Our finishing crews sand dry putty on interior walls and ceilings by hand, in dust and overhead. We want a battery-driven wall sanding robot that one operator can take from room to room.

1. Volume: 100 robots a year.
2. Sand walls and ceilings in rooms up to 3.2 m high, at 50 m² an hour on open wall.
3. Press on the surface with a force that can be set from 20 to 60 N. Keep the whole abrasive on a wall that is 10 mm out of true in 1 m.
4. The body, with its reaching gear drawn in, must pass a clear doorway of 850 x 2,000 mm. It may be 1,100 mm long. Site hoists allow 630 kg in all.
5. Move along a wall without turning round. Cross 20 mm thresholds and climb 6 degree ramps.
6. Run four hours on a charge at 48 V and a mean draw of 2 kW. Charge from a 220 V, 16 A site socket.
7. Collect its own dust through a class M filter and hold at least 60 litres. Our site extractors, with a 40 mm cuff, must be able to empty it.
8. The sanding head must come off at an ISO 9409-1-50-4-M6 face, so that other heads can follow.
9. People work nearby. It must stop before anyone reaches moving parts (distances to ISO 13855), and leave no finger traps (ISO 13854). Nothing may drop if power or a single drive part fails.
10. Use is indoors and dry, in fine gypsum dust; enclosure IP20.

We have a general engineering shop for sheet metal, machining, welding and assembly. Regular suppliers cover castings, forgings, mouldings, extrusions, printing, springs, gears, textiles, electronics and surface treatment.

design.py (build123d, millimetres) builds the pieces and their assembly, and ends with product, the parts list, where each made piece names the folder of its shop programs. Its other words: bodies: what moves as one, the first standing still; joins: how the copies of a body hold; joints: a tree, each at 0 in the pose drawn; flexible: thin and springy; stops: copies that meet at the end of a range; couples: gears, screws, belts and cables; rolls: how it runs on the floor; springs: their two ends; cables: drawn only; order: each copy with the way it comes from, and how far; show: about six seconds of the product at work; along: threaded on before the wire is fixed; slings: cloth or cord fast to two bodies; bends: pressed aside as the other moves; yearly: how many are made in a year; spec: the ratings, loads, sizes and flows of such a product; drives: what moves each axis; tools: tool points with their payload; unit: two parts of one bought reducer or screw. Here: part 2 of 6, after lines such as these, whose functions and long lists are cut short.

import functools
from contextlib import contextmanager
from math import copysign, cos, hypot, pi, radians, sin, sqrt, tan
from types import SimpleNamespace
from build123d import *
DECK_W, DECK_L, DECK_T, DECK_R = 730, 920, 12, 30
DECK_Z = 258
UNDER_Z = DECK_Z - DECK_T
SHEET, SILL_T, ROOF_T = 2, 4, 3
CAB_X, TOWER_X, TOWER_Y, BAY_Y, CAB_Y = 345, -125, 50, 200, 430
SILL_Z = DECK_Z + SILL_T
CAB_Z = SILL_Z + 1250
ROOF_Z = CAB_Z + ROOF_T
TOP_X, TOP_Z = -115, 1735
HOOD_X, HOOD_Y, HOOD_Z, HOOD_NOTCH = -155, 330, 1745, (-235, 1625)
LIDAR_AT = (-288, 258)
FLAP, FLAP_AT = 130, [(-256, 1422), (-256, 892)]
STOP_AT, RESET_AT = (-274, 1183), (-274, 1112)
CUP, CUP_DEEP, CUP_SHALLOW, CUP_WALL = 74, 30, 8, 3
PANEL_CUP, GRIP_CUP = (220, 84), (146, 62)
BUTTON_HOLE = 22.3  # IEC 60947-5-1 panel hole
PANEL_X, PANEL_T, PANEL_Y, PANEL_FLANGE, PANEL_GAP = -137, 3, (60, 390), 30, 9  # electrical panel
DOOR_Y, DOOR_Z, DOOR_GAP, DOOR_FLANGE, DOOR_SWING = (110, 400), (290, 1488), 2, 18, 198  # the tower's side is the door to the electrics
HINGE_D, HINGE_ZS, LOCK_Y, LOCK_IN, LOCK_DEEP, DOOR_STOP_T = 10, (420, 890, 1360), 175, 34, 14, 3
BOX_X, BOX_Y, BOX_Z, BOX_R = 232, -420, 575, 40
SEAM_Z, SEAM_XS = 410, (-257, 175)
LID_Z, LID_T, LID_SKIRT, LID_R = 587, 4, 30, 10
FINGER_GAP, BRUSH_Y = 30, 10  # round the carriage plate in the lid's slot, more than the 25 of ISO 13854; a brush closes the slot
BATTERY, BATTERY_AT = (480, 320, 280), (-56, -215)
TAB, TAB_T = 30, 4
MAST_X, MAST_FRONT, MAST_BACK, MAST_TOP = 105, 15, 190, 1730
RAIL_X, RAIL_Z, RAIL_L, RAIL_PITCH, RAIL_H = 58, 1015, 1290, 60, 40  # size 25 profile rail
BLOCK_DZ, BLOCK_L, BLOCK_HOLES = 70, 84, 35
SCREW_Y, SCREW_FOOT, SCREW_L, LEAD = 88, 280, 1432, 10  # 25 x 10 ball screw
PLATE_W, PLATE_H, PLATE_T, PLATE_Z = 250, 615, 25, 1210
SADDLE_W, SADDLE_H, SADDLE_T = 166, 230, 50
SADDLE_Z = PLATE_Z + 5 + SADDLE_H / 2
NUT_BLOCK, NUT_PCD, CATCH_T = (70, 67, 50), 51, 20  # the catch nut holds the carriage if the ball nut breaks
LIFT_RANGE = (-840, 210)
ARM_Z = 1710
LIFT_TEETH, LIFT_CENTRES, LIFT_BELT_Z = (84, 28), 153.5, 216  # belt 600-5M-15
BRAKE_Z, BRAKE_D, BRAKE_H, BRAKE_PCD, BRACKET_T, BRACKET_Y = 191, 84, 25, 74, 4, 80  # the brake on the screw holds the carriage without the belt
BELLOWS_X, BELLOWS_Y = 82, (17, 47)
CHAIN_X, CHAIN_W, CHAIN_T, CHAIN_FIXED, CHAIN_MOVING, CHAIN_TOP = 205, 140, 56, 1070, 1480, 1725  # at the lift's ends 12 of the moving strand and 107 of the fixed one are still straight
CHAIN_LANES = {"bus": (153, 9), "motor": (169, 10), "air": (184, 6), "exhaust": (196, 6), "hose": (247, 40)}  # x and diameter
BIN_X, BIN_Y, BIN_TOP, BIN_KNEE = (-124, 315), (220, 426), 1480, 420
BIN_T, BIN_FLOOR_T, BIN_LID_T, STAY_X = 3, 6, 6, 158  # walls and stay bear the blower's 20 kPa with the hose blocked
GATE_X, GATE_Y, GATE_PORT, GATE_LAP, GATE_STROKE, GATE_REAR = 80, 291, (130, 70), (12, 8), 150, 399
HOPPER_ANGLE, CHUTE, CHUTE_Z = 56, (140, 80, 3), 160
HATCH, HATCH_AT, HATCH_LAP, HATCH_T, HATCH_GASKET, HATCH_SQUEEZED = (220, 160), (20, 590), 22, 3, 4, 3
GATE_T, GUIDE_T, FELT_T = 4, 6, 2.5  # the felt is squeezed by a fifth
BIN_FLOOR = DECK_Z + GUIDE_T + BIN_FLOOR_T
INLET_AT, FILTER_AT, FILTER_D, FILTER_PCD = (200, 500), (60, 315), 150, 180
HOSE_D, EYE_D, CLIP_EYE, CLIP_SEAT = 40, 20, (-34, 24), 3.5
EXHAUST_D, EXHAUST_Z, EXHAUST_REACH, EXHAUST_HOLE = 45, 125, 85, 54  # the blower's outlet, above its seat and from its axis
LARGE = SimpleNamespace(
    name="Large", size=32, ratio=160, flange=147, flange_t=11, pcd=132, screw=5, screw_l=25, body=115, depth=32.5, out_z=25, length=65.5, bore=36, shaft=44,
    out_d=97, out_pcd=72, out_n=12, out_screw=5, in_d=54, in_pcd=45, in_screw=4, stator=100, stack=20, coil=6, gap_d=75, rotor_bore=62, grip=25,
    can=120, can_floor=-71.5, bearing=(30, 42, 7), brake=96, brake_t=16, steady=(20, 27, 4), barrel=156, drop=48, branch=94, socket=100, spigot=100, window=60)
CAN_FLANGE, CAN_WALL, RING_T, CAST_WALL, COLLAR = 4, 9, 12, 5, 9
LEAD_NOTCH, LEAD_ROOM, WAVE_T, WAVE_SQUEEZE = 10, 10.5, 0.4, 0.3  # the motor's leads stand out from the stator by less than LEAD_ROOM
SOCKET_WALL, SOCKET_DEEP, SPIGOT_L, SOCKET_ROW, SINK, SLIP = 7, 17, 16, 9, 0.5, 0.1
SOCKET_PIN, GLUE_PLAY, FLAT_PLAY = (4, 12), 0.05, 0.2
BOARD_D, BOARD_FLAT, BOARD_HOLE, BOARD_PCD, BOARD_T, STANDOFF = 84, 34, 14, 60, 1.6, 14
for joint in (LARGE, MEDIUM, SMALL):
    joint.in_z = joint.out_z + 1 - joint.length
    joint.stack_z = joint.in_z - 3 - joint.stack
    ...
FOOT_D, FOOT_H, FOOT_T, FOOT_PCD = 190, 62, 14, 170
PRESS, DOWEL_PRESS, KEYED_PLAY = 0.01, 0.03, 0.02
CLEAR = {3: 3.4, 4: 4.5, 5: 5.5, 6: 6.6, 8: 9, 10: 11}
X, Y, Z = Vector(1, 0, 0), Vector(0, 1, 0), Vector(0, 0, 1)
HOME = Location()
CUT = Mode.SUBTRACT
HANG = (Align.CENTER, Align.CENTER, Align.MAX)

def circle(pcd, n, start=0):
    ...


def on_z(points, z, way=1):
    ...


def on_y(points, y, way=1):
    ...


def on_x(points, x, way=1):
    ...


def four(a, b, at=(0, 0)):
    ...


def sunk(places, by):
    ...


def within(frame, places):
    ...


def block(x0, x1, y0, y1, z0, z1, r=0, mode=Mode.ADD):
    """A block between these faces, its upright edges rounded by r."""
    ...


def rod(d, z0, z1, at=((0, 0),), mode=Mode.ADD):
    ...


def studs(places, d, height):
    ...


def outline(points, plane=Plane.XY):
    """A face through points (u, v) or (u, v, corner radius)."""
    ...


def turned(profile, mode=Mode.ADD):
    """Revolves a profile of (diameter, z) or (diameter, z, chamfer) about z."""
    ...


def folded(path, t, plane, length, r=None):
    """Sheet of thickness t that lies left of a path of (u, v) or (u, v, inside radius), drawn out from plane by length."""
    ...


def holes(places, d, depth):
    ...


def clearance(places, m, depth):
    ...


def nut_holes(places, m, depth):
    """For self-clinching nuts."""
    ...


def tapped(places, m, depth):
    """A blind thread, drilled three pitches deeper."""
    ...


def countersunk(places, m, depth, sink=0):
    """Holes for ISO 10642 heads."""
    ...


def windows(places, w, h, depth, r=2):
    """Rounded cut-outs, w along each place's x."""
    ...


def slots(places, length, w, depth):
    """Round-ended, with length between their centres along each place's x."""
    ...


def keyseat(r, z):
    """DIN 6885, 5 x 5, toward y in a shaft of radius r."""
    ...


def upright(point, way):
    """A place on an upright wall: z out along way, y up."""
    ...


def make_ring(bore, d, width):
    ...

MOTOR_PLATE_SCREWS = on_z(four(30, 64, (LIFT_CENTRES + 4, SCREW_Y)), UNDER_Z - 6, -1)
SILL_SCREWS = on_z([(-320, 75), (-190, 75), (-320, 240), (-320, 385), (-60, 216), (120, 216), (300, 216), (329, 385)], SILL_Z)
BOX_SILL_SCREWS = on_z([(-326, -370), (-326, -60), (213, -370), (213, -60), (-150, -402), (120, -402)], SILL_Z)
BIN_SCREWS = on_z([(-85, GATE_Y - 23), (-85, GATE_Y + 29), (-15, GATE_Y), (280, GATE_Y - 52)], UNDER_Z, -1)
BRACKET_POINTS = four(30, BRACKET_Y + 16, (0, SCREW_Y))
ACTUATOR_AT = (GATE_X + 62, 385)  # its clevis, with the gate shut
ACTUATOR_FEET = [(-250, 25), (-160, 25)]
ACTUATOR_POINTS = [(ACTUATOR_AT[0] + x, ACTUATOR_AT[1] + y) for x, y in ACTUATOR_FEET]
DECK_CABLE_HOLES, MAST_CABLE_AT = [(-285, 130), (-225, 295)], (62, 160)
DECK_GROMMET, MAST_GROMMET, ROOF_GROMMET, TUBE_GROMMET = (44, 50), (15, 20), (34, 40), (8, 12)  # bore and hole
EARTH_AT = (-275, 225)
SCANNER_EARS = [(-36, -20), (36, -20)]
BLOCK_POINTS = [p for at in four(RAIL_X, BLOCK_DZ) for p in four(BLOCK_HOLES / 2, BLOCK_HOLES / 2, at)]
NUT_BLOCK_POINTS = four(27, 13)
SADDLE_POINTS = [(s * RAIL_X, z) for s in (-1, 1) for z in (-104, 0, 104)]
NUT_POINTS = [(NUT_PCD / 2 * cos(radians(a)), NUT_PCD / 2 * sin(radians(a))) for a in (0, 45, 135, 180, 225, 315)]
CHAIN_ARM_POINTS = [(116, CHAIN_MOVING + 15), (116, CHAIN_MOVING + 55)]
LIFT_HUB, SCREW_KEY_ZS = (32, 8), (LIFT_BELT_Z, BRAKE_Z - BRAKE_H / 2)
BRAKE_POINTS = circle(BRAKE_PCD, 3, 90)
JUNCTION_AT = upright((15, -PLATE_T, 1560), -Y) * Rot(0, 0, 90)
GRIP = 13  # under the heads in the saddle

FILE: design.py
def make_end_stop():
    reach = RAIL_L / 2 + 16 - (LIFT_RANGE[1] - LIFT_RANGE[0]) / 2 - BLOCK_DZ - BLOCK_L / 2
    with BuildPart() as stop:
        block(-11, 11, -38, 0, -15, 15, 2)
        block(-11, 11, -38, -24, -reach, -15, 2)
        clearance(on_y([(0, 0)], -38, -1), 6, 38)
        holes(on_y([(0, 0)], -38, -1), 11, 25)
    return stop.part


def make_limit_switch():
    with BuildPart() as switch:
        block(-8, 8, -7, 0, -18, 18, 1)
        clearance(on_y([(0, -12), (0, 12)], -7, -1), 3, 7)
        holes(on_y([(0, -12), (0, 12)], -7, -1), 6, 4)
    return switch.part


def make_ball_screw():
    end = BRAKE_Z - BRAKE_H + 1 - SCREW_FOOT
    with BuildPart() as screw:
        turned([(0, end), (17, end, 0.5), (17, -53), (20, -53), (20, 0), (25, 0), (25, SCREW_L), (20, SCREW_L), (20, SCREW_L + 15, 0.5), (0, SCREW_L + 15)])
        for z in SCREW_KEY_ZS:
            keyseat(8.5, z - SCREW_FOOT)
    return screw.part


def make_brake_bracket():
    """It carries the screw's brake and covers the pulley; its origin lies on the screw's axis."""
    foot, t = BRACKET_Y + 28, BRACKET_T
    with BuildPart() as bracket:
        folded([(-foot, UNDER_Z - t), (-BRACKET_Y, UNDER_Z - t), (-BRACKET_Y, BRAKE_Z), (BRACKET_Y, BRAKE_Z), (BRACKET_Y, UNDER_Z - t), (foot, UNDER_Z - t)], t, Plane.YZ.offset(-45), 90)
        holes(on_z([(0, 0)], BRAKE_Z, -1), 30, t)
        holes(on_z(BRAKE_POINTS, BRAKE_Z, -1), 4, t)
        clearance(on_z([(x, y - SCREW_Y) for x, y in BRACKET_POINTS], UNDER_Z), 6, t)
    return bracket.part


def make_screw_brake():
    """Its seat lies on z = 0, the magnet below."""
    with BuildPart() as body:
        turned([(30.4, 0), (BRAKE_D, 0), (BRAKE_D, -BRAKE_H, 1), (30.4, -BRAKE_H), (30.4, -8.1), (64, -8.1), (64, -3.9), (30.4, -3.9)])
        clearance(on_z(BRAKE_POINTS, 0), 4, BRAKE_H)
    return body.part


def make_screw_brake_disc():
    bore = 17 + KEYED_PLAY
    with BuildPart() as disc:
        turned([(bore, -2, 0.5), (30, -2), (30, -4), (63, -4), (63, -8), (30, -8), (30, 2 - BRAKE_H), (bore, 2 - BRAKE_H)])
        block(-2.51, 2.51, 0, 10.8, -BRAKE_H, 0, mode=CUT)
    return disc.part


def make_ball_nut():
    """DIN 69051 flange; it seats with z = 0."""
    with BuildPart() as nut:
        turned([(25.1, -12), (62, -12), (62, 0), (40, 0), (40, 73, 0.5), (25.1, 73)])
        block(-40, 40, 24, 40, -12, 0, mode=CUT)
        block(-40, 40, -40, -24, -12, 0, mode=CUT)
        clearance(on_z(NUT_POINTS, 0), 6, 12)
    return nut.part


def make_catch_nut():
    """It has the ball nut's origin and lies under its flange; its thread runs in the screw's groove without touching it."""
    low = -12 - CATCH_T
    with BuildPart() as nut:
        rod(62, low, -12)
        rod(26, low, -12, mode=CUT)
        block(-40, 40, 24, 40, low, -12, mode=CUT)
        block(-40, 40, -40, -24, low, -12, mode=CUT)
        clearance(on_z(NUT_POINTS, -12), 6, CATCH_T)
    return nut.part


def make_fixed_support():
    """FK20 with its pair of angular contact bearings."""
    with BuildPart() as unit:
        block(-34, 34, -34, 34, 0, 22, 6)
        rod(57, -30, 0)
        turned([(30.1, -30), (30.1, -22), (34.1, -22), (34.1, 14), (30.1, 14), (30.1, 22), (0, 22), (0, -30)], CUT)
        clearance(on_z(circle(70, 4, 45), 22), 6, 22)
        holes(on_z(circle(70, 4, 45), 22), 11, 8)
    return unit.part


def make_fixed_support_rings():
    """Its inner rings, spacers and lock nut."""
    with BuildPart() as rings:
        turned([(20, -31), (30, -31), (30, -21.95), (34, -21.95), (34, 13.95), (30, 13.95), (30, 22), (20, 22)])
    return rings.part


def make_floating_support():
    """FF20 with the outer ring and balls of its bearing."""
    with BuildPart() as unit:
        block(-34, 34, -34, 34, -11, 0, 6)
        rod(57, -20, -11)
        rod(28.1, -20, 0, mode=CUT)
        clearance(on_z(circle(70, 4, 45), 0), 6, 11)
    return unit.part


def make_saddle():
    """Its front lies on y = 0."""
    with BuildPart() as saddle:
        with BuildSketch(Plane.XZ):
            RectangleRounded(SADDLE_W, SADDLE_H, 3)
        extrude(amount=-SADDLE_T)
        windows([upright((0, 0, s * 68), -Y) for s in (-1, 1)], 52, 70, 36, 11)
        for points, m, head in ((BLOCK_POINTS, 6, 11), (NUT_BLOCK_POINTS, 8, 15)):
            clearance(on_y(points, 0, -1), m, SADDLE_T)
            holes(on_y(points, 0, -1), head, SADDLE_T - GRIP)
        tapped(on_y(SADDLE_POINTS, 0, -1), 10, 22)
    return saddle.part


def make_nut_block():
    """Its origin lies on the screw's axis."""
    w, deep, h = NUT_BLOCK
    front = SADDLE_T - SCREW_Y
    with BuildPart() as holder:
        block(-w / 2, w / 2, front, front + deep, -h / 2, h / 2, 2)
        rod(40.1, -h / 2, h / 2, mode=CUT)
        tapped(on_z(NUT_POINTS, -h / 2, -1), 6, 15)
        tapped(on_y(NUT_BLOCK_POINTS, front, -1), 8, 14)
    return holder.part


def make_carriage_plate():
    """Its back lies on y = 0, its lower edge on z = 0."""
    down = Pos(0, 0, -PLATE_Z)
    with BuildPart() as plate:
        block(-PLATE_W / 2, PLATE_W / 2, -PLATE_T, 0, 0, PLATE_H)
        countersunk(on_y([(x, z + SADDLE_Z - PLATE_Z) for x, z in SADDLE_POINTS], -PLATE_T, -1), 10, PLATE_T)
        holes(on_y([(x, z + ARM_Z - PLATE_Z) for x, z in circle(FOOT_PCD, 4, 45)], -PLATE_T, -1), 10, PLATE_T)
        holes(on_y([(x, z + ARM_Z - PLATE_Z) for x, z in circle(FOOT_PCD, 2)], -PLATE_T, -1), 8 - DOWEL_PRESS, PLATE_T)
        tapped(within(down, on_y(CHAIN_ARM_POINTS, 0)), 5, 10)
        tapped(ear_places("Arm junction box", down * JUNCTION_AT), 4, 10)
    return plate.part


def chain_points(z):
    return [(CHAIN_X + s * 45, z + 22) for s in (-1, 1)]


def make_chain_arm():
    z, end = CHAIN_MOVING, CHAIN_X + CHAIN_W / 2
    with BuildPart() as arm:
        extrude(outline([(108, z, 4), (end, z, 4), (end, z + 35, 4), (135, z + 35, 4), (125, z + 70, 4), (108, z + 70, 4)], Plane.XZ), -4)
        clearance(on_y(CHAIN_ARM_POINTS, 4), 5, 4)
        holes(on_y(chain_points(z), 4), 4, 4)
    return arm.part


def make_energy_chain():
    front, back = 4, BAY_Y
    r = (back - front) / 2
    plane = Plane.YZ.offset(CHAIN_X)

    def strand(inset):
        mid, knee = front + r, CHAIN_TOP - r
        low = 30 if inset == 0 else -1
        with BuildSketch() as face:
            for radius, mode in ((r - 1 - inset, Mode.ADD), (r - CHAIN_T + inset, CUT)):
                with Locations((mid, knee - 500)):
                    SlotCenterToCenter(1000, 2 * radius, rotation=90, mode=mode)
            add(outline([(-10, 0), (back + 10, 0), (back + 10, CHAIN_FIXED + low), (mid, CHAIN_FIXED + low), (mid, CHAIN_MOVING + low), (-10, CHAIN_MOVING + low)]), mode=CUT)
        return plane * face.sketch

    with BuildPart() as chain:
        extrude(strand(0), CHAIN_W / 2, both=True)
        block(CHAIN_X - CHAIN_W / 2, CHAIN_X + CHAIN_W / 2, front, front + 4, CHAIN_MOVING, CHAIN_MOVING + 32)
        block(CHAIN_X - CHAIN_W / 2, CHAIN_X + CHAIN_W / 2, back - 4, back, CHAIN_FIXED, CHAIN_FIXED + 32)
        extrude(strand(4), CHAIN_W / 2 - 6, both=True, mode=CUT)
        for y, z in ((front, CHAIN_MOVING), (back - CHAIN_T, CHAIN_FIXED)):  # the end brackets clamp each lead and the hose
            block(CHAIN_X - CHAIN_W / 2, CHAIN_X + CHAIN_W / 2, y, y + CHAIN_T, z, z + 10)
            for x, d in CHAIN_LANES.values():
                rod(d + 0.4, z, z + 10, [(x, y + CHAIN_T / 2)], CUT)
        windows([upright((CHAIN_X, front, z), -Y) for z in range(CHAIN_MOVING + 55, CHAIN_TOP - 110, 36)], CHAIN_W - 12, 18, 6)  # gaps between the cross bars
        windows([upright((CHAIN_X, back - CHAIN_T - 1, z), -Y) for z in range(CHAIN_FIXED + 55, CHAIN_TOP - 110, 36)], CHAIN_W - 12, 18, 6)
        clearance(on_y(chain_points(CHAIN_MOVING), front + 4) + on_y(chain_points(CHAIN_FIXED), back - 4, -1), 4, 4)
    return chain.part


def make_bellows(length, pleats):
    front, back = BELLOWS_Y
    step = (length - 4) / pleats / 2
    face = [(back - 3 if k % 2 == 0 else front, 2 + k * step) for k in range(2 * pleats + 1)]
    with BuildPart() as bellows:
        extrude(outline(face + [(y + 3, z) for y, z in face[::-1]], Plane.YZ), BELLOWS_X, both=True)
        block(-BELLOWS_X, BELLOWS_X, front, back, 0, 2)
        block(-BELLOWS_X, BELLOWS_X, front, back, length - 2, length)
    return bellows.part


def make_motor_plate():
    with BuildPart() as plate:
        block(LIFT_CENTRES - 43, LIFT_CENTRES + 49, SCREW_Y - 76, SCREW_Y + 76, UNDER_Z - 6, UNDER_Z, 6)
        holes(on_z([(LIFT_CENTRES, SCREW_Y)], UNDER_Z), 70.3, 6)
        holes(on_z([(LIFT_CENTRES + x, SCREW_Y + y) for x, y in circle(90, 4, 45)], UNDER_Z), 5, 6)
        windows([Pos(p.position.X, p.position.Y, UNDER_Z) for p in MOTOR_PLATE_SCREWS], 11, 6.6, 6, 3.2)  # slots that tension the belt
    return plate.part


# ---------------------------------------------------------------- cabinet
FLAP_PLACES = [upright((x, TOWER_Y, z), -Y) for x, z in FLAP_AT]
SMALL_CUPS = [upright((-267, TOWER_Y, 688), -Y), upright((-CAB_X, 345, 690), -X)]
SHALLOW_CUP_AT = upright((275, BAY_Y, 735), -Y)
PANEL_CUP_AT = upright((-CAB_X, 245, 1175), -X)
GRIP_CUP_AT = upright((-CAB_X, -80, 515), -X)
BUTTONS = [upright((*RESET_AT[:1], TOWER_Y, RESET_AT[1]), -Y), upright((-CAB_X, 170, 1103), -X), upright((CAB_X, 235, 810), X)]
STOP_PLACE = upright((STOP_AT[0], TOWER_Y, STOP_AT[1]), -Y)
ISOLATOR_AT = upright((-CAB_X, -290, 505), -X)
SCANNER_AT = upright((298, BAY_Y, 592), -Y)  # it measures how far and at what angle the wall stands
WALL_CLIP_AT = upright((CHAIN_LANES["hose"][0], BAY_Y, 1000), -Y)
GUARD_AT = upright((-CAB_X, 85, 880), -X) * Rot(0, 0, 90)
REAR_SCREWS = [p for s in (-1, 1) for p in on_x([(CAB_Y - 16, z) for z in (320, 700, 1080, 1460)], s * CAB_X, s)]
PANEL_TABS = [Plane((PANEL_X + PANEL_T + TAB_T, y, z), x_dir=-X, z_dir=Z * s).location for z, s in ((SILL_Z, 1), (CAB_Z, -1)) for y in (90, 258, 368)]
PANEL_SCREWS = [tab * Plane((TAB_T + PANEL_T, 0, TAB - 10), z_dir=X).location for tab in PANEL_TABS]
DOOR_AT = upright((-CAB_X, sum(DOOR_Y) / 2, sum(DOOR_Z) / 2), -X)
HINGES = [Pos(-CAB_X - HINGE_D / 2, DOOR_Y[1] + DOOR_GAP / 2, z) for z in HINGE_ZS]
DOOR_EDGES = [upright((-CAB_X, DOOR_AT.position.Y, z), -X) * Rot(0, 0, turn) for z, turn in zip(DOOR_Z, (180, 0))]
LOCKS = {name: upright((-CAB_X, LOCK_Y, z + s * LOCK_IN), -X) * Rot(0, 0, turn) for name, z, s, turn in zip(("lower lock", "upper lock"), DOOR_Z, (1, -1), (180, 0))}
HOOD_POINTS = four(26, 50, ((HOOD_NOTCH[0] + HOOD_X) / 2, (BAY_Y + HOOD_Y) / 2))
LIDAR_POINTS = four(38, 38, LIDAR_AT)
TOP_TABS = [Plane((x, y, ROOF_Z), x_dir=X * s, z_dir=Z).location for x, s, ys in ((TOP_X + SHEET, 1, (358,)), (CAB_X - SHEET, -1, (250, 380))) for y in ys]
TOP_SCREWS = [tab * Plane((-SHEET, 0, TAB - 10), z_dir=-X).location for tab in TOP_TABS]
ROOF_CABLE_AT, ROOF_TUBE_AT = (-75, 403), (240, 211)
TOWER_WINDOW, CHAIN_WINDOW, DUCT_WINDOW = (90, 70, 10), (70, 106, 10), (30, 70, 8)  # cable ways: width, height, corner
TOWER_WINDOW_AT, CHAIN_WINDOW_AT = upright((-230, TOWER_Y, 330), -Y), upright((175, BAY_Y, CHAIN_FIXED - 68), -Y)
FLAP_POINTS = four(FLAP / 2 - 8, FLAP / 2 - 8)
FAN_AT = upright((-235, CAB_Y, 1380), Y)
HATCH_SWITCH_AT, HATCH_KEY_AT = [upright((HATCH_AT[0] - HATCH[0] / 2 - HATCH_LAP + x, y, HATCH_AT[1]), Y) * Rot(0, 0, 90) for x, y in ((-19, CAB_Y), (11, BIN_Y[1] + HATCH_SQUEEZED + HATCH_T))]
BLOWER_AT = Pos(*FILTER_AT, BIN_TOP + BIN_LID_T + 6)
EXHAUST_AT = upright((FILTER_AT[0], CAB_Y, BLOWER_AT.position.Z + EXHAUST_Z), Y)


def vents(place, n, w, pitch=14):
    windows([place * Pos(0, (k - (n - 1) / 2) * pitch) for k in range(n)], w, 6, SHEET, 2.9)


def left_nuts():
    return ear_places("Side range sensor", GUARD_AT) + [p for place in FLAP_PLACES for p in within(place, on_z(FLAP_POINTS, 0))]


def right_nuts():
    return on_y(chain_points(CHAIN_FIXED), BAY_Y, -1) + within(SCANNER_AT, on_z(SCANNER_EARS, 0))


def rear_nuts():
    return sunk(REAR_SCREWS, SHEET) + ear_places("Hatch switch", HATCH_SWITCH_AT)


def roof_nuts():
    return on_z(LIDAR_POINTS, ROOF_Z) + ear_places("Compressor", COMPRESSOR_AT)


def make_cabinet_left():
    with BuildPart() as wall:
        folded([(-CAB_X, CAB_Y), (-CAB_X, TOWER_Y, 3), (TOWER_X, TOWER_Y, 3), (TOWER_X, BAY_Y)], SHEET, Plane.XY.offset(SILL_Z), CAB_Z - SILL_Z)
        windows([DOOR_AT], DOOR_Y[1] - DOOR_Y[0] + 2 * DOOR_GAP, DOOR_Z[1] - DOOR_Z[0] + 2 * DOOR_GAP, SHEET)
        windows(FLAP_PLACES, FLAP - 30, FLAP - 30, SHEET, 5)
        windows(SMALL_CUPS[:1], CUP, CUP, SHEET, 6)
        windows([TOWER_WINDOW_AT], *TOWER_WINDOW[:2], SHEET, TOWER_WINDOW[2])
        holes([GUARD_AT], 9, SHEET)
        holes([STOP_PLACE, BUTTONS[0]], BUTTON_HOLE, SHEET)
        clearance(REAR_SCREWS[:4], 4, SHEET)
        nut_holes(left_nuts(), 4, SHEET)
    return wall.part


def make_cabinet_door():
    front, rear = DOOR_Y
    with BuildPart() as door:
        folded([(DOOR_FLANGE - CAB_X, rear), (-CAB_X, rear), (-CAB_X, front), (DOOR_FLANGE - CAB_X, front)], SHEET, Plane.XY.offset(DOOR_Z[0]), DOOR_Z[1] - DOOR_Z[0])
        windows(SMALL_CUPS[1:], CUP, CUP, SHEET, 6)
        windows([PANEL_CUP_AT], *PANEL_CUP, SHEET, 6)
        holes([BUTTONS[1], *LOCKS.values()], BUTTON_HOLE, SHEET)
        vents(upright((-CAB_X, 362, 396), -X), 6, 50)
        vents(upright((-CAB_X, 138, 350), -X), 5, 30)
    return door.part


def make_door_stop():
    """A strip behind the end of the door's opening; the door's edge lies on y = 0, its outer face on z = 0."""
    half = (DOOR_Y[1] - DOOR_Y[0]) / 2 - DOOR_FLANGE - 8
    with BuildPart() as strip:
        block(-half, half, -12, 16, -SHEET - DOOR_STOP_T, -SHEET, 3)
    return strip.part


def make_hinge_pin():
    """The half on the cabinet, which lies toward x."""
    r = HINGE_D / 2
    with BuildPart() as half:
        turned([(0, -30), (HINGE_D, -30, 2), (HINGE_D, 0), (6, 0), (6, 20, 0.5), (0, 20)])
        block(1, r, 2, 9, -28, -1)
    return half.part


def make_hinge_socket():
    r = HINGE_D / 2
    with BuildPart() as half:
        turned([(6.1, 0), (HINGE_D, 0), (HINGE_D, 30, 2), (0, 30), (0, 21), (6.1, 21)])
        block(1, r, -12, -3.2, 1, 28)
    return half.part


def make_door_lock():
    with BuildPart() as lock:
        turned([(12.1, -LOCK_DEEP), (22, -LOCK_DEEP), (22, 0), (28, 0), (28, 4, 1.5), (16.1, 4), (16.1, -4), (12.1, -4)])
    return lock.part


def make_lock_insert():
    """For a square key; the cam sits on its square end."""
    with BuildPart() as insert:
        turned([(0, -LOCK_DEEP - 0.1), (12, -LOCK_DEEP - 0.1), (12, -3.95), (16, -3.95), (16, -2), (0, -2)])
        block(-4, 4, -4, 4, -2, 3.5, 1)
        block(-4, 4, -4, 4, -LOCK_DEEP - 2.9, -LOCK_DEEP, 1)
        holes(on_z([(0, 0)], -LOCK_DEEP - 2.9, -1), 5, 8)
    return insert.part


def make_lock_cam():
    """Its nose draws the door against the stop."""
    top = -LOCK_DEEP - 0.1
    with BuildPart() as cam:
        block(-9, 9, -9, LOCK_IN - 2, top - 3, top, 4)
        block(-9, 9, LOCK_IN - 12, LOCK_IN - 2, top, -SHEET - DOOR_STOP_T, 4)
        block(-4.05, 4.05, -4.05, 4.05, top - 3, top, mode=CUT)
    return cam.part


def make_scanner():
    """Its back lies on z = 0, with y up."""
    with BuildPart() as scanner:
        block(-41, 41, -30, -10, 0, 3, 3)
        block(-30, 30, -43, 8, 0, 62, 3)
        studs(on_y([(0, 32)], 8), 54, 30)  # window
        studs(on_y([(0, 32)], 38), 58, 5)
        clearance(on_z(SCANNER_EARS, 3), 4, 3)
    return scanner.part


def make_cabinet_right():
    with BuildPart() as wall:
        folded([(TOWER_X - SHEET, BAY_Y), (CAB_X, BAY_Y, 3), (CAB_X, CAB_Y)], SHEET, Plane.XY.offset(SILL_Z), CAB_Z - SILL_Z)
        windows([SHALLOW_CUP_AT], CUP, CUP, SHEET, 6)
        windows([CHAIN_WINDOW_AT], *CHAIN_WINDOW[:2], SHEET, CHAIN_WINDOW[2])
        holes([SCANNER_AT], 11, SHEET)
        holes(on_y([INLET_AT], BAY_Y, -1), HOSE_D + 6, SHEET)
        holes(BUTTONS[2:], BUTTON_HOLE, SHEET)
        clearance(REAR_SCREWS[4:], 4, SHEET)
        nut_holes(right_nuts(), 4, SHEET)
        nut_holes([WALL_CLIP_AT], 5, SHEET)
    return wall.part


def make_cabinet_sill():
    with BuildPart() as sill:
        extrude(outline([(-CAB_X, CAB_Y), (-CAB_X, TOWER_Y, 5), (TOWER_X, TOWER_Y, 5), (TOWER_X, BAY_Y), (CAB_X, BAY_Y, 5), (CAB_X, CAB_Y), (CAB_X - 24, CAB_Y), (CAB_X - 24, BAY_Y + 28, 4),
                         (TOWER_X, BAY_Y + 28, 4), (TOWER_X, CAB_Y)], Plane.XY.offset(DECK_Z)), SILL_T)
        clearance(SILL_SCREWS + on_z([EARTH_AT], SILL_Z), 6, SILL_T)
        holes(on_z(DECK_CABLE_HOLES, SILL_Z), DECK_GROMMET[1], SILL_T)
    return sill.part


def make_cabinet_roof():
    with BuildPart() as roof:
        extrude(outline([(-CAB_X, CAB_Y), (-CAB_X, TOWER_Y, 5), (TOWER_X, TOWER_Y, 5), (TOWER_X, BAY_Y), (CAB_X, BAY_Y, 5), (CAB_X, CAB_Y)], Plane.XY.offset(CAB_Z)), ROOF_T)
        holes(on_z([FILTER_AT], ROOF_Z), 206, ROOF_T)
        for at, d in ((LIDAR_AT, 20), (ROOF_CABLE_AT, ROOF_GROMMET[1]), (ROOF_TUBE_AT, TUBE_GROMMET[1])):
            holes(on_z([at], ROOF_Z), d, ROOF_T)
        clearance(on_z(HOOD_POINTS, ROOF_Z), 4, ROOF_T)
        nut_holes(roof_nuts(), 4, ROOF_T)
    return roof.part


def make_rear_panel():
    inside = CAB_X - SHEET
    with BuildPart() as panel:
        folded([(inside, CAB_Y - 28), (inside, CAB_Y), (-inside, CAB_Y), (-inside, CAB_Y - 28)], SHEET, Plane.XY.offset(SILL_Z + 1), CAB_Z - SILL_Z - 2)
        for place in (FAN_AT, FAN_AT * Pos(0, -960)):
            vents(place, 7, 96)
        windows([upright((HATCH_AT[0], CAB_Y, HATCH_AT[1]), Y)], *(size + 2 * HATCH_LAP + 10 for size in HATCH), SHEET, 15)  # for the dust box's hatch
        clearance(within(FAN_AT, on_z(four(52.5, 52.5), 0)), 4, SHEET)
        holes([HATCH_SWITCH_AT], 9, SHEET)
        nut_holes(rear_nuts(), 4, SHEET)
    return panel.part


def make_fan():
    """120 mm frame with its hub and blades; the panel's outer face lies on z = 0."""
    with BuildPart() as fan:
        block(-60, 60, -60, 60, -SHEET - 25, -SHEET, 6)
        rod(114, -SHEET - 25, -SHEET, mode=CUT)
        rod(44, -SHEET - 23, -SHEET - 2)
        with PolarLocations(36, 7):
            with Locations(Pos(0, 0, -SHEET - 12) * Rot(35, 0, 0)):
                Box(44, 24, 1.5)
        holes(on_z(four(52.5, 52.5), -SHEET), 4, 8)
    return fan.part


def make_top_housing():
    with BuildPart() as housing:
        folded([(CAB_X, ROOF_Z), (CAB_X, TOP_Z), (TOP_X, TOP_Z), (TOP_X, ROOF_Z)], SHEET, Plane.XZ.offset(-CAB_Y), CAB_Y - BAY_Y, 5)
        vents(upright((TOP_X, 250, 1645), -X), 8, 50)
        clearance(TOP_SCREWS, 4, SHEET)
    return housing.part


def make_top_end():
    with BuildPart() as end:
        extrude(outline([(TOP_X + SHEET, ROOF_Z), (CAB_X - SHEET, ROOF_Z), (CAB_X - SHEET, TOP_Z - SHEET, 5), (TOP_X + SHEET, TOP_Z - SHEET, 5)], Plane.XZ), -SHEET)
        vents(upright((TOP_X + 42, 0, 1645), -Y), 8, 40)
    return end.part


def make_top_rear():
    with BuildPart() as end:
        add(make_top_end())
        holes(on_y([(EXHAUST_AT.position.X, EXHAUST_AT.position.Z)], SHEET), EXHAUST_HOLE, SHEET)
    return end.part


def make_tab():
    """An angle with its heel on the y axis and a thread in the upright leg."""
    with BuildPart() as tab:
        folded([(0, TAB), (0, 0), (TAB, 0)], TAB_T, Plane.XZ.offset(-TAB / 2), TAB)
        holes(on_x([(0, TAB - 10)], 0, -1), 4, TAB_T)
    return tab.part


def make_lidar_hood():
    notch_x, notch_z = HOOD_NOTCH
    with BuildPart() as hood:
        block(-CAB_X, HOOD_X, BAY_Y, HOOD_Y, notch_z, HOOD_Z, 16)
        block(notch_x, HOOD_X, BAY_Y, HOOD_Y, ROOF_Z, notch_z, 16)
        chamfer(hood.faces().sort_by(Axis.Z)[-1].edges(), 6)
        block(3 - CAB_X, HOOD_X - 3, BAY_Y + 3, HOOD_Y - 3, notch_z, HOOD_Z - 6, 13, CUT)
        block(notch_x, HOOD_X, BAY_Y, HOOD_Y, notch_z, HOOD_Z - 6, 16)
        block(notch_x + 3, HOOD_X - 3, BAY_Y + 3, HOOD_Y - 3, ROOF_Z, HOOD_Z - 6, 13, CUT)
        rod(24, ROOF_Z, ROOF_Z + 20, HOOD_POINTS)
        middle = Vector((notch_x + HOOD_X) / 2, (BAY_Y + HOOD_Y) / 2)
        for x, y in HOOD_POINTS:  # each boss runs out into its corner
            tip = (x + copysign(8.5, x - middle.X), y + copysign(9.5, y - middle.Y), ROOF_Z + 50)
            loft([Pos(x, y, ROOF_Z + 20) * Face(Wire.make_circle(11.9)), Pos(tip) * Face(Wire.make_circle(1))])
        holes(on_z(HOOD_POINTS, ROOF_Z, -1), 3.4, 16)
    return hood.part


def make_lidar_base():
    with BuildPart() as base:
        block(-45, 45, -45, 45, 0, 6, 7)
        turned([(0, 6), (80, 6), (76, 28), (0, 28)])
        clearance(on_z(four(38, 38), 6), 4, 6)
    return base.part


def make_lidar_window():
    with BuildPart() as window:
        turned([(0, 28), (72, 28), (96, 92), (96, 104, 3), (0, 104)])
    return window.part


def make_cup(w, h, bores=(), bore=BUTTON_HOLE, deep=CUP_DEEP):
    """A recess that is bonded behind its window; the wall's outer face lies on z = 0."""
    with BuildPart() as cup:
        block(-w / 2 - 10, w / 2 + 10, -h / 2 - 10, h / 2 + 10, -SHEET - 2, -SHEET, 10)
        block(-w / 2 - CUP_WALL, w / 2 + CUP_WALL, -h / 2 - CUP_WALL, h / 2 + CUP_WALL, -deep - CUP_WALL, -SHEET, 6 + CUP_WALL)
        block(-w / 2, w / 2, -h / 2, h / 2, -deep, 0, 6, CUT)
        if bores:
            holes(on_z([(x, 0) for x in bores], -deep), bore, CUP_WALL)
    return cup.part


PANEL_BUTTON_XS = (-70, 0, 70)


def make_socket_cup():
    return make_cup(CUP, CUP, (0,))


def make_shallow_cup():
    return make_cup(CUP, CUP, (0,), deep=CUP_SHALLOW)


def make_button_cup():
    return make_cup(*PANEL_CUP, PANEL_BUTTON_XS)


def make_grip_cup():
    return make_cup(*GRIP_CUP)


def make_panel_device(face, high, deep):
    """The front of a 22 mm button or socket with its threaded neck; the panel's face lies on z = 0."""
    with BuildPart() as device:
        turned([(0, -deep), (22, -deep), (22, 0), (face, 0), (face, high - 3, 1), (face - 7, high - 3), (face - 7, high, 0.8), (0, high)])
    return device.part


def make_stop_button():
    with BuildPart() as button:
        turned([(0, -40), (22, -40), (22, 0), (30, 0), (30, 9), (22, 9), (22, 17), (40, 19), (40, 28, 3), (0, 31)])
    return button.part


def make_stop_plate():
    with BuildPart() as plate:
        block(-36, 36, -36, 36, 0, 1, 4)
        rod(BUTTON_HOLE, 0, 1, mode=CUT)
    return plate.part


def make_panel_nut():
    with BuildPart() as nut:
        with BuildSketch():
            RegularPolygon(13.5, 6, major_radius=False)
            Circle(11, mode=CUT)
        extrude(amount=-5)
    return nut.part

def make_service_flap():
    with BuildPart() as flap:
        block(-FLAP / 2, FLAP / 2, -FLAP / 2, FLAP / 2, 0, 4, 6)
        block(-49, 49, -49, 49, -22, 11, 6)
        chamfer(flap.faces().sort_by(Axis.Z)[-1].edges(), 2)
        clearance(on_z(FLAP_POINTS, 4), 4, 4)
    return flap.part


def make_flap_lock():
    with BuildPart() as lock:
        block(-8, 8, 16, 46, 11, 16, 7)
    return lock.part


def make_isolator():
    with BuildPart() as switch:
        block(-45, 45, -45, 45, 0, 4, 5)
        rod(44, 4, 12)
        block(-6, 6, -28, 28, 12, 26, 4)
        block(-25, 25, -25, 25, -40, 0, 4)
        clearance(on_z(four(36, 36), 4), 4, 4)
    return switch.part


# ---------------------------------------------------------------- battery box
BOX_BACK = BAY_Y - 2
BOX_PATH = [(-CAB_X, TOWER_Y - 1), (-CAB_X, BOX_Y, BOX_R - SHEET), (BOX_X, BOX_Y, BOX_R - SHEET), (BOX_X, BOX_BACK)]
STRAPS = [upright((x, y, SEAM_Z), X * s) for x, s in ((-CAB_X, -1), (BOX_X, 1)) for y in (-340, -10)]
STRAP_SCREWS = [p * Pos(0, 14) for p in STRAPS]
LID_TABS = [Plane((x, y, LID_Z - LID_T), x_dir=-Z, z_dir=X * s).location for x, s, ys in ((SHEET - CAB_X, 1, (-365, -185)), (BOX_X - SHEET, -1, (-365, -185, 170))) for y in ys]
LID_POINTS = [tuple((tab * Pos(0, 0, TAB - 10)).position)[:2] for tab in LID_TABS]
HOSE_AT = (200, 110)
SLOT_SIDE, SLOT_FRONT = PLATE_W / 2 + FINGER_GAP, -PLATE_T - FINGER_GAP
CHARGE_PORT = (-214, 150)  # on the battery, the middle of the face that takes its plugs


def make_box_wall():
    with BuildPart() as wall:
        folded(BOX_PATH, SHEET, Plane.XY.offset(SILL_Z), BOX_Z - SILL_Z)
        block(-CAB_X, SEAM_XS[0] + 1, BOX_Y, BAY_Y, SILL_Z, SEAM_Z + 1, mode=CUT)
        block(SEAM_XS[1] - 1, BOX_X, BOX_Y, BAY_Y, SILL_Z, SEAM_Z + 1, mode=CUT)
        windows([GRIP_CUP_AT], *GRIP_CUP, SHEET, 6)
        windows([ISOLATOR_AT], 52, 52, SHEET, 4)
        nut_holes(within(ISOLATOR_AT, on_z(four(36, 36), 0)), 4, SHEET)
        clearance(STRAP_SCREWS, 4, SHEET)
    return wall.part


def make_box_skirt_left():
    with BuildPart() as skirt:
        folded([*BOX_PATH[:2], (SEAM_XS[0] - 1, BOX_Y)], SHEET, Plane.XY.offset(SILL_Z), SEAM_Z - 1 - SILL_Z)
        vents(upright((-CAB_X, 5, 330), -X), 6, 60)
    return skirt.part


def make_box_skirt_right():
    with BuildPart() as skirt:
        folded([(SEAM_XS[1] + 1, BOX_Y), *BOX_PATH[2:]], SHEET, Plane.XY.offset(SILL_Z), SEAM_Z - 1 - SILL_Z)
    return skirt.part


def make_box_sill():
    with BuildPart() as sill:
        extrude(outline([(-CAB_X, TOWER_Y - 1), (-CAB_X, BOX_Y, BOX_R), (BOX_X, BOX_Y, BOX_R), (BOX_X, BOX_BACK), (BOX_X - 28, BOX_BACK), (BOX_X - 28, BOX_Y + 24, 12),
                         (28 - CAB_X, BOX_Y + 24, 12), (28 - CAB_X, TOWER_Y - 1)], Plane.XY.offset(DECK_Z)), SILL_T)
        clearance(BOX_SILL_SCREWS, 6, SILL_T)
    return sill.part


def make_box_strap():
    """It backs the seam; the wall's outer face lies on z = 0."""
    with BuildPart() as strap:
        block(-20, 20, -30, 26, -SHEET - TAB_T, -SHEET, 4)
        holes(on_z([(0, 14)], -SHEET), 4, TAB_T)
    return strap.part


def lid_form(inset, below=0):
    """The lid's outside, or with inset its inside, carried on below its rim; open toward the rear."""
    out = LID_T + 1.5 - inset + below * tan(radians(3))
    with BuildPart() as form:
        with BuildSketch(Plane.XY.offset(LID_Z - LID_SKIRT - below)):
            with Locations(((BOX_X - CAB_X) / 2, (BOX_Y + BOX_BACK + 80) / 2)):
                RectangleRounded(BOX_X + CAB_X + 2 * out + 2, BOX_BACK + 80 - BOX_Y + 2 * out + 2, BOX_R + out + 1)
        extrude(amount=LID_SKIRT + below - inset, taper=3)
        fillet(form.faces().sort_by(Axis.Z)[-1].edges(), LID_R - inset)
    return form.part


def lid_cutout():
    """Room for the tower, and for the carriage with a finger beside it."""
    side, front = SLOT_SIDE, SLOT_FRONT
    return outline([(-400, TOWER_Y - 2), (-side, TOWER_Y - 2), (-side, front, 6), (side, front, 6), (side, FINGER_GAP, 6), (MAST_X + 6, FINGER_GAP),
                    (MAST_X + 6, BOX_BACK), (300, BOX_BACK), (300, 400), (-400, 400)], Plane.XY.offset(LID_Z - LID_SKIRT))


def make_lid_brush():
    """Its clip grips the slot's front edge; the carriage pushes the bristles aside."""
    half, top, under = SLOT_SIDE - 6, LID_Z, LID_Z - LID_T
    with BuildPart() as brush:
        block(-half, half, SLOT_FRONT - 9, SLOT_FRONT + 1.5, under - 1.2, top + 1.2)
        block(-half, half, SLOT_FRONT - 9, SLOT_FRONT, under, top, mode=CUT)
        block(-half, half, SLOT_FRONT + 1.5, BRUSH_Y, top - 2.5, top - 1)
    return brush.part


def make_box_lid():
    with BuildPart() as lid:
        add(lid_form(0))
        add(lid_form(LID_T), mode=CUT)
        extrude(lid_cutout(), LID_SKIRT, mode=CUT)
        holes(on_z([HOSE_AT], LID_Z), HOSE_D + 6, LID_T)
        clearance(on_z(LID_POINTS, LID_Z), 4, LID_T)
    return lid.part


def make_battery():
    w, deep, h = BATTERY
    with BuildPart() as pack:
        block(-w / 2, w / 2, -deep / 2, deep / 2, 0, h - 20, 8)
        block(-w / 2 - 2, w / 2 + 2, -deep / 2 - 2, deep / 2 + 2, h - 20, h, 10)
        block(20 - w / 2, w / 2 - 20, -deep / 2 - 19, deep / 2 + 19, 0, 4, 4)
        rod(18, h, h + 14, [(-170, 120), (-120, 120)])  # terminals
        block(CHARGE_PORT[0] - 22, CHARGE_PORT[0] + 22, CHARGE_PORT[1] - 30, CHARGE_PORT[1], h, h + 18, 2)  # charge port and CAN
        clearance(on_z(four(w / 2 - 40, deep / 2 + 10), 4), 8, 4)
    return pack.part


# ---------------------------------------------------------------- dust box
BIN_FRONT = [(GATE_Y - GATE_PORT[1] / 2 - BIN_T, BIN_FLOOR), (BIN_Y[0], BIN_KNEE), (BIN_Y[0], BIN_TOP)]
BIN_BACK = [(GATE_Y + GATE_PORT[1] / 2 + BIN_T, BIN_FLOOR), (BIN_Y[1], BIN_KNEE), (BIN_Y[1], BIN_TOP)]
RISER_W, RISER_DEEP, RISER_Z = 64, 44, (455, 1400)
GATE_XS = [GATE_X + s * (GATE_PORT[0] / 2 + GATE_LAP[0]) for s in (-1, 1)]
GATE_FRONT, GATE_BEVEL = GATE_Y - GATE_PORT[1] / 2 - GATE_LAP[1], (1.5, 20)  # depth and angle of the edge that runs under the felt
POCKET_AT, POCKET_D = upright((275, BIN_Y[0] + BIN_T, 745), Y), 60.3  # room for the pendant socket's wires
HATCH_PLACE = upright((HATCH_AT[0], BIN_Y[1], HATCH_AT[1]), Y)
HATCH_POINTS = four(HATCH[0] / 2 + HATCH_LAP / 2, HATCH[1] / 2 - 20)
BACK_SLOPE = Vector(0, BIN_KNEE - BIN_FLOOR, BIN_BACK[0][0] - BIN_Y[1]).normalized()
VIBRATOR_AT = Plane((GATE_X, (BIN_BACK[0][0] + BIN_Y[1]) / 2, (BIN_FLOOR + BIN_KNEE) / 2), x_dir=X, z_dir=BACK_SLOPE).location


def make_bin_front():
    with BuildPart() as wall:
        folded(BIN_FRONT[::-1], BIN_T, Plane.YZ.offset(BIN_X[0] + BIN_T), BIN_X[1] - BIN_X[0] - 2 * BIN_T)
        holes(on_y([INLET_AT], BIN_Y[0], -1), HOSE_D + 0.3, BIN_T)
        holes([POCKET_AT], POCKET_D - 6, BIN_T)
    return wall.part


def make_bin_back():
    with BuildPart() as wall:
        folded(BIN_BACK, BIN_T, Plane.YZ.offset(BIN_X[0] + BIN_T), BIN_X[1] - BIN_X[0] - 2 * BIN_T)
        windows([HATCH_PLACE], *HATCH, BIN_T, 20)
        nut_holes(within(HATCH_PLACE, on_z(HATCH_POINTS, 0)), 5, BIN_T)
        nut_holes(ear_places("Vibrator", VIBRATOR_AT), 4, BIN_T)
    return wall.part


def slope_place(side):
    """A hopper plate stands on the floor at the port's edge; its x runs up the slope."""
    rise = radians(HOPPER_ANGLE)
    return Plane((GATE_X + side * (GATE_PORT[0] / 2 + BIN_T * sin(rise)), GATE_Y, BIN_FLOOR), x_dir=(side * cos(rise), 0, sin(rise)), z_dir=(-side * sin(rise), 0, cos(rise))).location


def make_hopper_plate(side):
    rise = radians(HOPPER_ANGLE)
    length = (abs(BIN_X[side > 0] - slope_place(side).position.X) - BIN_T) / cos(rise)
    edges = []
    for (foot, _), (top, _), _ in (BIN_FRONT, BIN_BACK):
        inward, tall = copysign(1, GATE_Y - top), BIN_KNEE - BIN_FLOOR
        foot, knee = foot + inward * BIN_T * hypot(top - foot, tall) / tall, top + inward * BIN_T
        turn = (knee - foot) / (top - BIN_FRONT[0][0] if inward > 0 else top - BIN_BACK[0][0]) * tall / sin(rise)
        edges.append([(0, side * (foot - GATE_Y)), (turn, side * (knee - GATE_Y), 8), (length, side * (knee - GATE_Y))])
    with BuildPart() as plate:
        extrude(outline(edges[0] + edges[1][::-1]), BIN_T)
    return plate.part


def make_bin_pocket():
    """DIN 28011."""
    r = POCKET_D / 2
    with BuildPart() as cap:
        revolve(outline([(r - 2.9, 0), (r, 0), (r, 38, 13), (0, 38), (0, 35.1), (r - 2.9, 35.1, 10.1)], Plane.XZ), Axis.Z)
    return cap.part


def make_hatch_sheet(t):
    with BuildPart() as sheet:
        block(-HATCH[0] / 2 - HATCH_LAP, HATCH[0] / 2 + HATCH_LAP, -HATCH[1] / 2 - HATCH_LAP, HATCH[1] / 2 + HATCH_LAP, 0, t, 12)
        clearance(on_z(HATCH_POINTS, t), 5, t)
    return sheet.part


def make_bin_hatch():
    with BuildPart() as hatch:
        add(make_hatch_sheet(HATCH_T))
        holes(ear_places("Hatch key", Pos(0, 0, -HATCH_SQUEEZED) * HATCH_PLACE.inverse() * HATCH_KEY_AT), 4, HATCH_T)
    return hatch.part


def make_hatch_gasket():
    with BuildPart() as gasket:
        add(make_hatch_sheet(HATCH_GASKET))
        windows([Pos(0, 0, HATCH_GASKET)], *HATCH, HATCH_GASKET, 20)
    return gasket.part


def make_bin_end():
    with BuildPart() as end:
        extrude(outline(BIN_FRONT + BIN_BACK[::-1], Plane.YZ), BIN_T)
    return end.part


def make_bin_stay():
    """A ladder that keeps the front and the back apart under suction."""
    low, high = BIN_KNEE + 10, BIN_TOP - 10
    pitch = (high - low - 40) / 4
    with BuildPart() as stay:
        block(STAY_X, STAY_X + BIN_T, BIN_Y[0] + BIN_T, BIN_Y[1] - BIN_T, low, high)
        windows([upright((STAY_X, sum(BIN_Y) / 2, low + 20 + (k + 0.5) * pitch), -X) for k in range(4)], 140, pitch - 40, BIN_T, 20)
    return stay.part


def make_bin_floor():
    with BuildPart() as floor:
        block(BIN_X[0], BIN_X[1], GATE_Y - 60, GATE_Y + 58, BIN_FLOOR - BIN_FLOOR_T, BIN_FLOOR, 4)
        windows([Pos(GATE_X, GATE_Y, BIN_FLOOR)], *GATE_PORT, BIN_FLOOR_T, 6)
        holes(sunk(BIN_SCREWS, DECK_T + GUIDE_T), 6, BIN_FLOOR_T)
    return floor.part


def make_bin_lid():
    with BuildPart() as lid:
        block(*BIN_X, *BIN_Y, BIN_TOP, BIN_TOP + BIN_LID_T, 2)
        holes(on_z([FILTER_AT], BIN_TOP + BIN_LID_T), FILTER_D + 2, BIN_LID_T)
        holes(within(Pos(*FILTER_AT), on_z(circle(FILTER_PCD, 4, 45), BIN_TOP + BIN_LID_T)), 6, BIN_LID_T)
    return lid.part


def make_bin_riser():
    """It leads the dust from the inlet to the top of the box."""
    x, y = INLET_AT[0], BIN_Y[0] + BIN_T
    with BuildPart() as riser:
        folded([(x + RISER_W / 2, y), (x + RISER_W / 2, y + RISER_DEEP), (x - RISER_W / 2, y + RISER_DEEP), (x - RISER_W / 2, y)], SHEET, Plane.XY.offset(RISER_Z[0]), RISER_Z[1] - RISER_Z[0])
    return riser.part


def make_riser_floor():
    with BuildPart() as plate:
        block(-RISER_W / 2, RISER_W / 2, 0, RISER_DEEP, -SHEET, 0)
    return plate.part


def make_inlet_stub():
    return make_ring(HOSE_D - 4, HOSE_D, 55)


def make_hose_elbow():
    """It is stretched over the inlet stub along y, and takes the hose from above; its origin is the corner."""
    with BuildPart() as elbow:
        with BuildLine(Plane.YZ) as path:
            FilletPolyline((BAY_Y - 2 - HOSE_AT[1], 0), (0, 0), (0, 80), radius=HOSE_D)
        with BuildSketch(Plane.XY.offset(80)):
            Circle(HOSE_D / 2 + 3.5)
            Circle(HOSE_D / 2 - 0.5, mode=CUT)
        sweep(path=path.line)
        rod(HOSE_D + 1, 50, 80, mode=CUT)
    return elbow.part


def make_gate_seal():
    """It hangs under the box's floor, round the port."""
    w, deep = GATE_PORT
    with BuildPart() as felt:
        block(-w / 2 - 6, w / 2 + 6, -deep / 2 - 6, deep / 2 + 6, -FELT_T, 0, 8)
        windows([HOME], w, deep, FELT_T, 6)
    return felt.part


def gate_blank():
    with BuildPart() as blank:
        block(*GATE_XS, GATE_FRONT, GATE_REAR, 0, GATE_T, 3)
        holes(on_z([ACTUATOR_AT], GATE_T), 4, GATE_T)
    return blank.part


def make_gate():
    deep, angle = GATE_BEVEL
    x = GATE_XS[0]
    with BuildPart() as gate:
        add(gate_blank())
        extrude(outline([(x, GATE_T - deep), (x + deep / tan(radians(angle)), GATE_T), (x, GATE_T)], Plane.XZ), -GATE_REAR, mode=CUT)
    return gate.part


def make_gate_guide():
    with BuildPart() as guide:
        block(-122, 319, GATE_Y - 61, GATE_REAR + 21, DECK_Z, DECK_Z + GUIDE_T, 4)
        block(GATE_XS[0], GATE_XS[1] + GATE_STROKE, GATE_FRONT - 0.5, GATE_REAR + 0.5, DECK_Z, DECK_Z + GUIDE_T, 2, CUT)
        clearance(sunk(BIN_SCREWS, DECK_T), 6, GUIDE_T)
        holes(on_z(ACTUATOR_POINTS, DECK_Z + GUIDE_T), 4, GUIDE_T)
    return guide.part


def make_actuator_case():
    """It stands on the guide; its origin lies under the clevis."""
    with BuildPart() as case:
        block(-260, -150, -16, 32, 0, 4, 4)
        block(-260, -28, -14, 14, 4, 34, 3)
        block(-260, -220, -16, 16, 4, 58, 3)
        holes(on_x([(0, 18)], -28), 14.1, 190)
        clearance(on_z(ACTUATOR_FEET, 4), 4, 4)
    return case.part


def make_actuator_rod():
    seat = GATE_T + 0.1 - GUIDE_T
    with BuildPart() as ram:
        studs(on_x([(0, 18)], -8, -1), 14, 208)
        block(-12, 10, -9, 9, seat, 26, 4)
        clearance(on_z([(0, 0)], 26), 4, 28)
        holes(on_z([(0, 0)], 26), 8, 26 - seat - 12.2)
    return ram.part


def make_filter():
    with BuildPart() as cartridge:
        with BuildSketch():
            add(outline([p for pair in zip(circle(FILTER_D, 24), circle(FILTER_D - 24, 24, 7.5)) for p in pair]))
        extrude(amount=-260)
        rod(200, 0, 6)
        rod(100, -250, 6, mode=CUT)
        clearance(on_z(circle(FILTER_PCD, 4, 45), 6), 6, 6)
    return cartridge.part


def make_blower():
    with BuildPart() as blower:
        turned([(45, 0), (200, 0), (200, 4), (146, 4), (146, 70, 6), (120, 70), (120, 165, 10), (0, 165), (0, 30), (45, 30)])
        studs(on_y([(0, EXHAUST_Z)], EXHAUST_REACH - 30), EXHAUST_D, 30)  # silenced outlet
        holes(on_y([(0, EXHAUST_Z)], EXHAUST_REACH), EXHAUST_D - 4, 40)
        clearance(on_z(circle(FILTER_PCD, 4, 45), 4), 6, 4)
    return blower.part


def make_exhaust_sleeve():
    """It is stretched over the blower's outlet and snaps into the sheet, whose outer face lies on z = 0."""
    bore, wall, end = EXHAUST_D - 1, EXHAUST_D + 5, FILTER_AT[1] + EXHAUST_REACH - CAB_Y - 18
    with BuildPart() as sleeve:
        turned([(bore, end, 1), (wall, end), (wall, -SHEET - 4), (EXHAUST_HOLE + 1.4, -SHEET - 0.8), (EXHAUST_HOLE + 1.4, -SHEET), (EXHAUST_HOLE, -SHEET), (EXHAUST_HOLE, 0),
                (EXHAUST_HOLE + 8, 0), (EXHAUST_HOLE + 8, 3, 1), (bore, 3)])
    return sleeve.part


# ---------------------------------------------------------------- electrics
# Cased units on two ears: length, width, height, cooling fins
UNITS = {
    "Wheel drive": (200, 100, 60, 5), "Lift drive": (160, 90, 50, 4), "Spindle drive": (160, 90, 50, 4), "Arm controller": (220, 200, 120, 8), "Computer": (200, 130, 70, 7),
    "Safety controller": (110, 90, 100, 0), "Converter": (160, 90, 45, 4), "Contactor": (70, 60, 75, 0), "Main fuse": (90, 36, 35, 0), "Brake chopper": (120, 70, 60, 4),
    "Compressor": (176, 100, 130, 5), "Charger": (320, 200, 100, 9), "Tilt sensor": (50, 40, 24, 0), "Arm junction box": (64, 50, 34, 0), "Side range sensor": (44, 26, 14, 0),
    "Fuse block": (100, 60, 40, 0), "Mains breaker": (44, 84, 68, 0), "Dust converter": (70, 100, 45, 4), "Hatch switch": (44, 22, 14, 0), "Hatch key": (44, 22, 11, 0),
    "Vibrator": (70, 44, 40, 0), "Head converter": (56, 32, 22, 0), "Pressure regulator": (100, 50, 76, 0), "Head terminal box": (56, 60, 42, 0), "Range sensor": (50, 34, 64, 0)}
PANEL_UNITS = {  # on the electrical panel: y, z
    "Main fuse": [(180, 330)], "Contactor": [(170, 410), (300, 410)], "Wheel drive": [(255, 520), (255, 635)], "Arm controller": [(255, 800)], "Lift drive": [(260, 1025)],
    "Spindle drive": [(260, 1125)], "Converter": [(275, 1225)], "Computer": [(255, 1338)], "Brake chopper": [(310, 325)], "Safety controller": [(180, 1455)],
    "Fuse block": [(315, 940)], "Mains breaker": [(104, 590)], "Dust converter": [(120, 1222)]}
RELAY_AT, RELAY_BOARD = upright((PANEL_X, 320, 1444), -X), (100, 80)
RELAY_PLUGS = {"supply": (30, -30), "commands": (26, 30), "shakers": (-10, -30), "gate": (-10, 30)}
RELAY_POINTS = four(RELAY_BOARD[0] / 2 - 5, RELAY_BOARD[1] / 2 - 5)
COMPRESSOR_AT = Pos(240, 322, ROOF_Z) * Rot(0, 0, -90)
DUCT_Y, DUCT_Z = 211, 940  # the cables' way between the wall and the dust box


def ears(size):
    return [(s * (size[0] / 2 + 6), 0) for s in (-1, 1)]


def ear_places(name, place, z=0):
    return within(place, on_z(ears(UNITS[name]), z))


def make_unit(name):
    length, w, h, fins = UNITS[name]
    with BuildPart() as unit:
        block(-length / 2 - 11, length / 2 + 11, -min(w / 2, 20), min(w / 2, 20), 0, 3, 3)
        block(-length / 2, length / 2, -w / 2, w / 2, 0, h, 3)
        for k in range(fins):
            y = (k + 1) * w / (fins + 1) - w / 2
            block(-length / 2, length / 4, y - 2.5, y + 2.5, h - 10, h, mode=CUT)
        block(length / 4 + 2, length / 2 - 3, -w / 3, w / 3, h - 6, h, 1, CUT)  # keyed sockets
        clearance(on_z(ears(UNITS[name]), 3), 4, 3)
    return unit.part


def panel_place(y, z):
    return upright((PANEL_X, y, z), -X)


def panel_nuts():
    return [p for name, places in PANEL_UNITS.items() for at in places for p in ear_places(name, panel_place(*at))]


def make_electrical_panel():
    """A channel, whose first mode lies near 20 Hz with its units; slots at the top take up the welded cabinet's height."""
    toe, back = PANEL_X - PANEL_FLANGE, PANEL_X + PANEL_T
    with BuildPart() as panel:
        folded([(toe, PANEL_Y[0]), (back, PANEL_Y[0]), (back, PANEL_Y[1]), (toe, PANEL_Y[1])], PANEL_T, Plane.XY.offset(SILL_Z + PANEL_GAP), CAB_Z - SILL_Z - 2 * PANEL_GAP)
        windows([panel_place(DUCT_Y, DUCT_Z)], *DUCT_WINDOW[:2], PANEL_T, DUCT_WINDOW[2])
        nut_holes(panel_nuts(), 4, PANEL_T)
        holes(within(RELAY_AT, on_z(RELAY_POINTS, 0)), 3, PANEL_T)
        clearance(PANEL_SCREWS[:3], 4, PANEL_T)
        windows([panel_place(p.position.Y, p.position.Z) for p in PANEL_SCREWS[3:]], CLEAR[4], 9, PANEL_T, 2.2)
    return panel.part


def make_relay_board():
    w, h = RELAY_BOARD
    with BuildPart() as board:
        block(-w / 2, w / 2, -h / 2, h / 2, 0, BOARD_T)
        holes(on_z(RELAY_POINTS, BOARD_T), 3.2, BOARD_T)
    return board.part


# ---------------------------------------------------------------- arm joints
def socket_screw(socket):
    """Thread and length of the countersunk screws round a socket."""
    return (6, 16) if socket == 100 else (5, 12)


def round_socket(socket, d, z):
    """Places round a socket, spigot or tube of diameter d."""
    ways = circle(2, 6) if socket == 76 else circle(2, 8, 22.5)
    return [Plane((x * d / 2, y * d / 2, z), z_dir=(x, y, 0)).location for x, y in ways]


def socket_places(socket):
    """The screws of a socket whose face lies on z = 0."""
    return round_socket(socket, socket + 2 * SOCKET_WALL, -SOCKET_ROW)


def pin_place(d, z, side=1):
    """The dowel that clocks a spigot or tube in its socket, and takes the play out of the screws."""
    return on_y([(0, z)], side * d / 2, side)


def cut_socket(face, socket):
    holes([face], socket + SLIP, SOCKET_DEEP)
    with Locations(face):
        Cone((socket + SLIP) / 2, (socket + SLIP) / 2 + 0.5, 0.5, align=HANG, mode=CUT)
    drill_socket(face, socket)


def drill_socket(face, socket):
    countersunk(within(face, socket_places(socket)), socket_screw(socket)[0], SOCKET_WALL + 1, SINK)
    holes(within(face, pin_place(socket + 2 * SOCKET_WALL, -SOCKET_ROW)), SOCKET_PIN[0] - DOWEL_PRESS, SOCKET_WALL + 1)


def branch_face(x, z=0):
    return Plane((x, 0, z), x_dir=Y, z_dir=X).location


def cap_points(j):
    return circle(j.barrel - 9, 4, 45)


def housing_body(j, stock=0):
    """The casting's outside, with stock on its three faces."""
    with BuildPart() as body:
        rod(j.barrel, j.rear_z - stock, j.mouth_z + stock)
        studs([branch_face(0, -j.drop)], j.socket + 2 * SOCKET_WALL, j.branch + stock)
        fillet(body.edges().filter_by(GeomType.BSPLINE), 3)
    return body.part


def branch_room(barrel, socket, window, x, z):
    with BuildPart() as room:
        studs([branch_face(0, z)], socket - 6, x)
        rod(barrel, z - socket, z + socket, mode=CUT)
        studs([branch_face(0, z)], window, x)
    return room.part


def housing_room(j, stock=0, reach=1):
    """The core: it leaves stock in the bores and runs out of the three mouths by reach."""
    inside, seat = j.barrel - 2 * CAST_WALL, -CAN_FLANGE
    pilot, mouth = j.can + SLIP - 2 * stock, j.flange + 1 - 2 * stock
    with BuildPart() as room:
        turned([(0, j.rear_z - reach), (j.barrel - 18, j.rear_z - reach), (j.barrel - 18, j.rear_z + RING_T), (inside, j.rear_z + RING_T + 4), (inside, seat - RING_T, 1), (pilot, seat - RING_T),
                (pilot, seat + stock), (mouth, seat + stock, 0.8 * stock), (mouth, j.mouth_z + reach), (0, j.mouth_z + reach)])
        add(branch_room(j.barrel, j.socket, j.window, j.branch + reach, -j.drop))
    return room.part


def lead_notch(j):
    """The centres of the notch in the pilot ring that lets the motor's leads pass, on its floor. The large ring is wide enough without."""
    return [Vector(0, y - LEAD_NOTCH / 2, -CAN_FLANGE - RING_T - 1) for y in (j.can / 2 - 1, j.stator / 2 + LEAD_ROOM)]


def make_housing(j):
    with BuildPart() as housing:
        add(housing_body(j))
        add(housing_room(j), mode=CUT)
        turned([(0, j.mouth_z - 0.5), (j.flange + 1, j.mouth_z - 0.5), (j.flange + 2, j.mouth_z), (0, j.mouth_z)], CUT)
        cut_socket(branch_face(j.branch, -j.drop), j.socket)
        if j is not LARGE:
            inner, outer = lead_notch(j)
            slots([Pos(0, (inner.Y + outer.Y) / 2, -CAN_FLANGE) * Rot(0, 0, 90)], outer.Y - inner.Y, LEAD_NOTCH, -CAN_FLANGE - outer.Z)
        holes(on_z(circle(j.pcd, 12, 15), -CAN_FLANGE), j.screw, RING_T + 0.1)
        tapped(on_z(cap_points(j), j.rear_z, -1), 3, 8)
    return housing.part
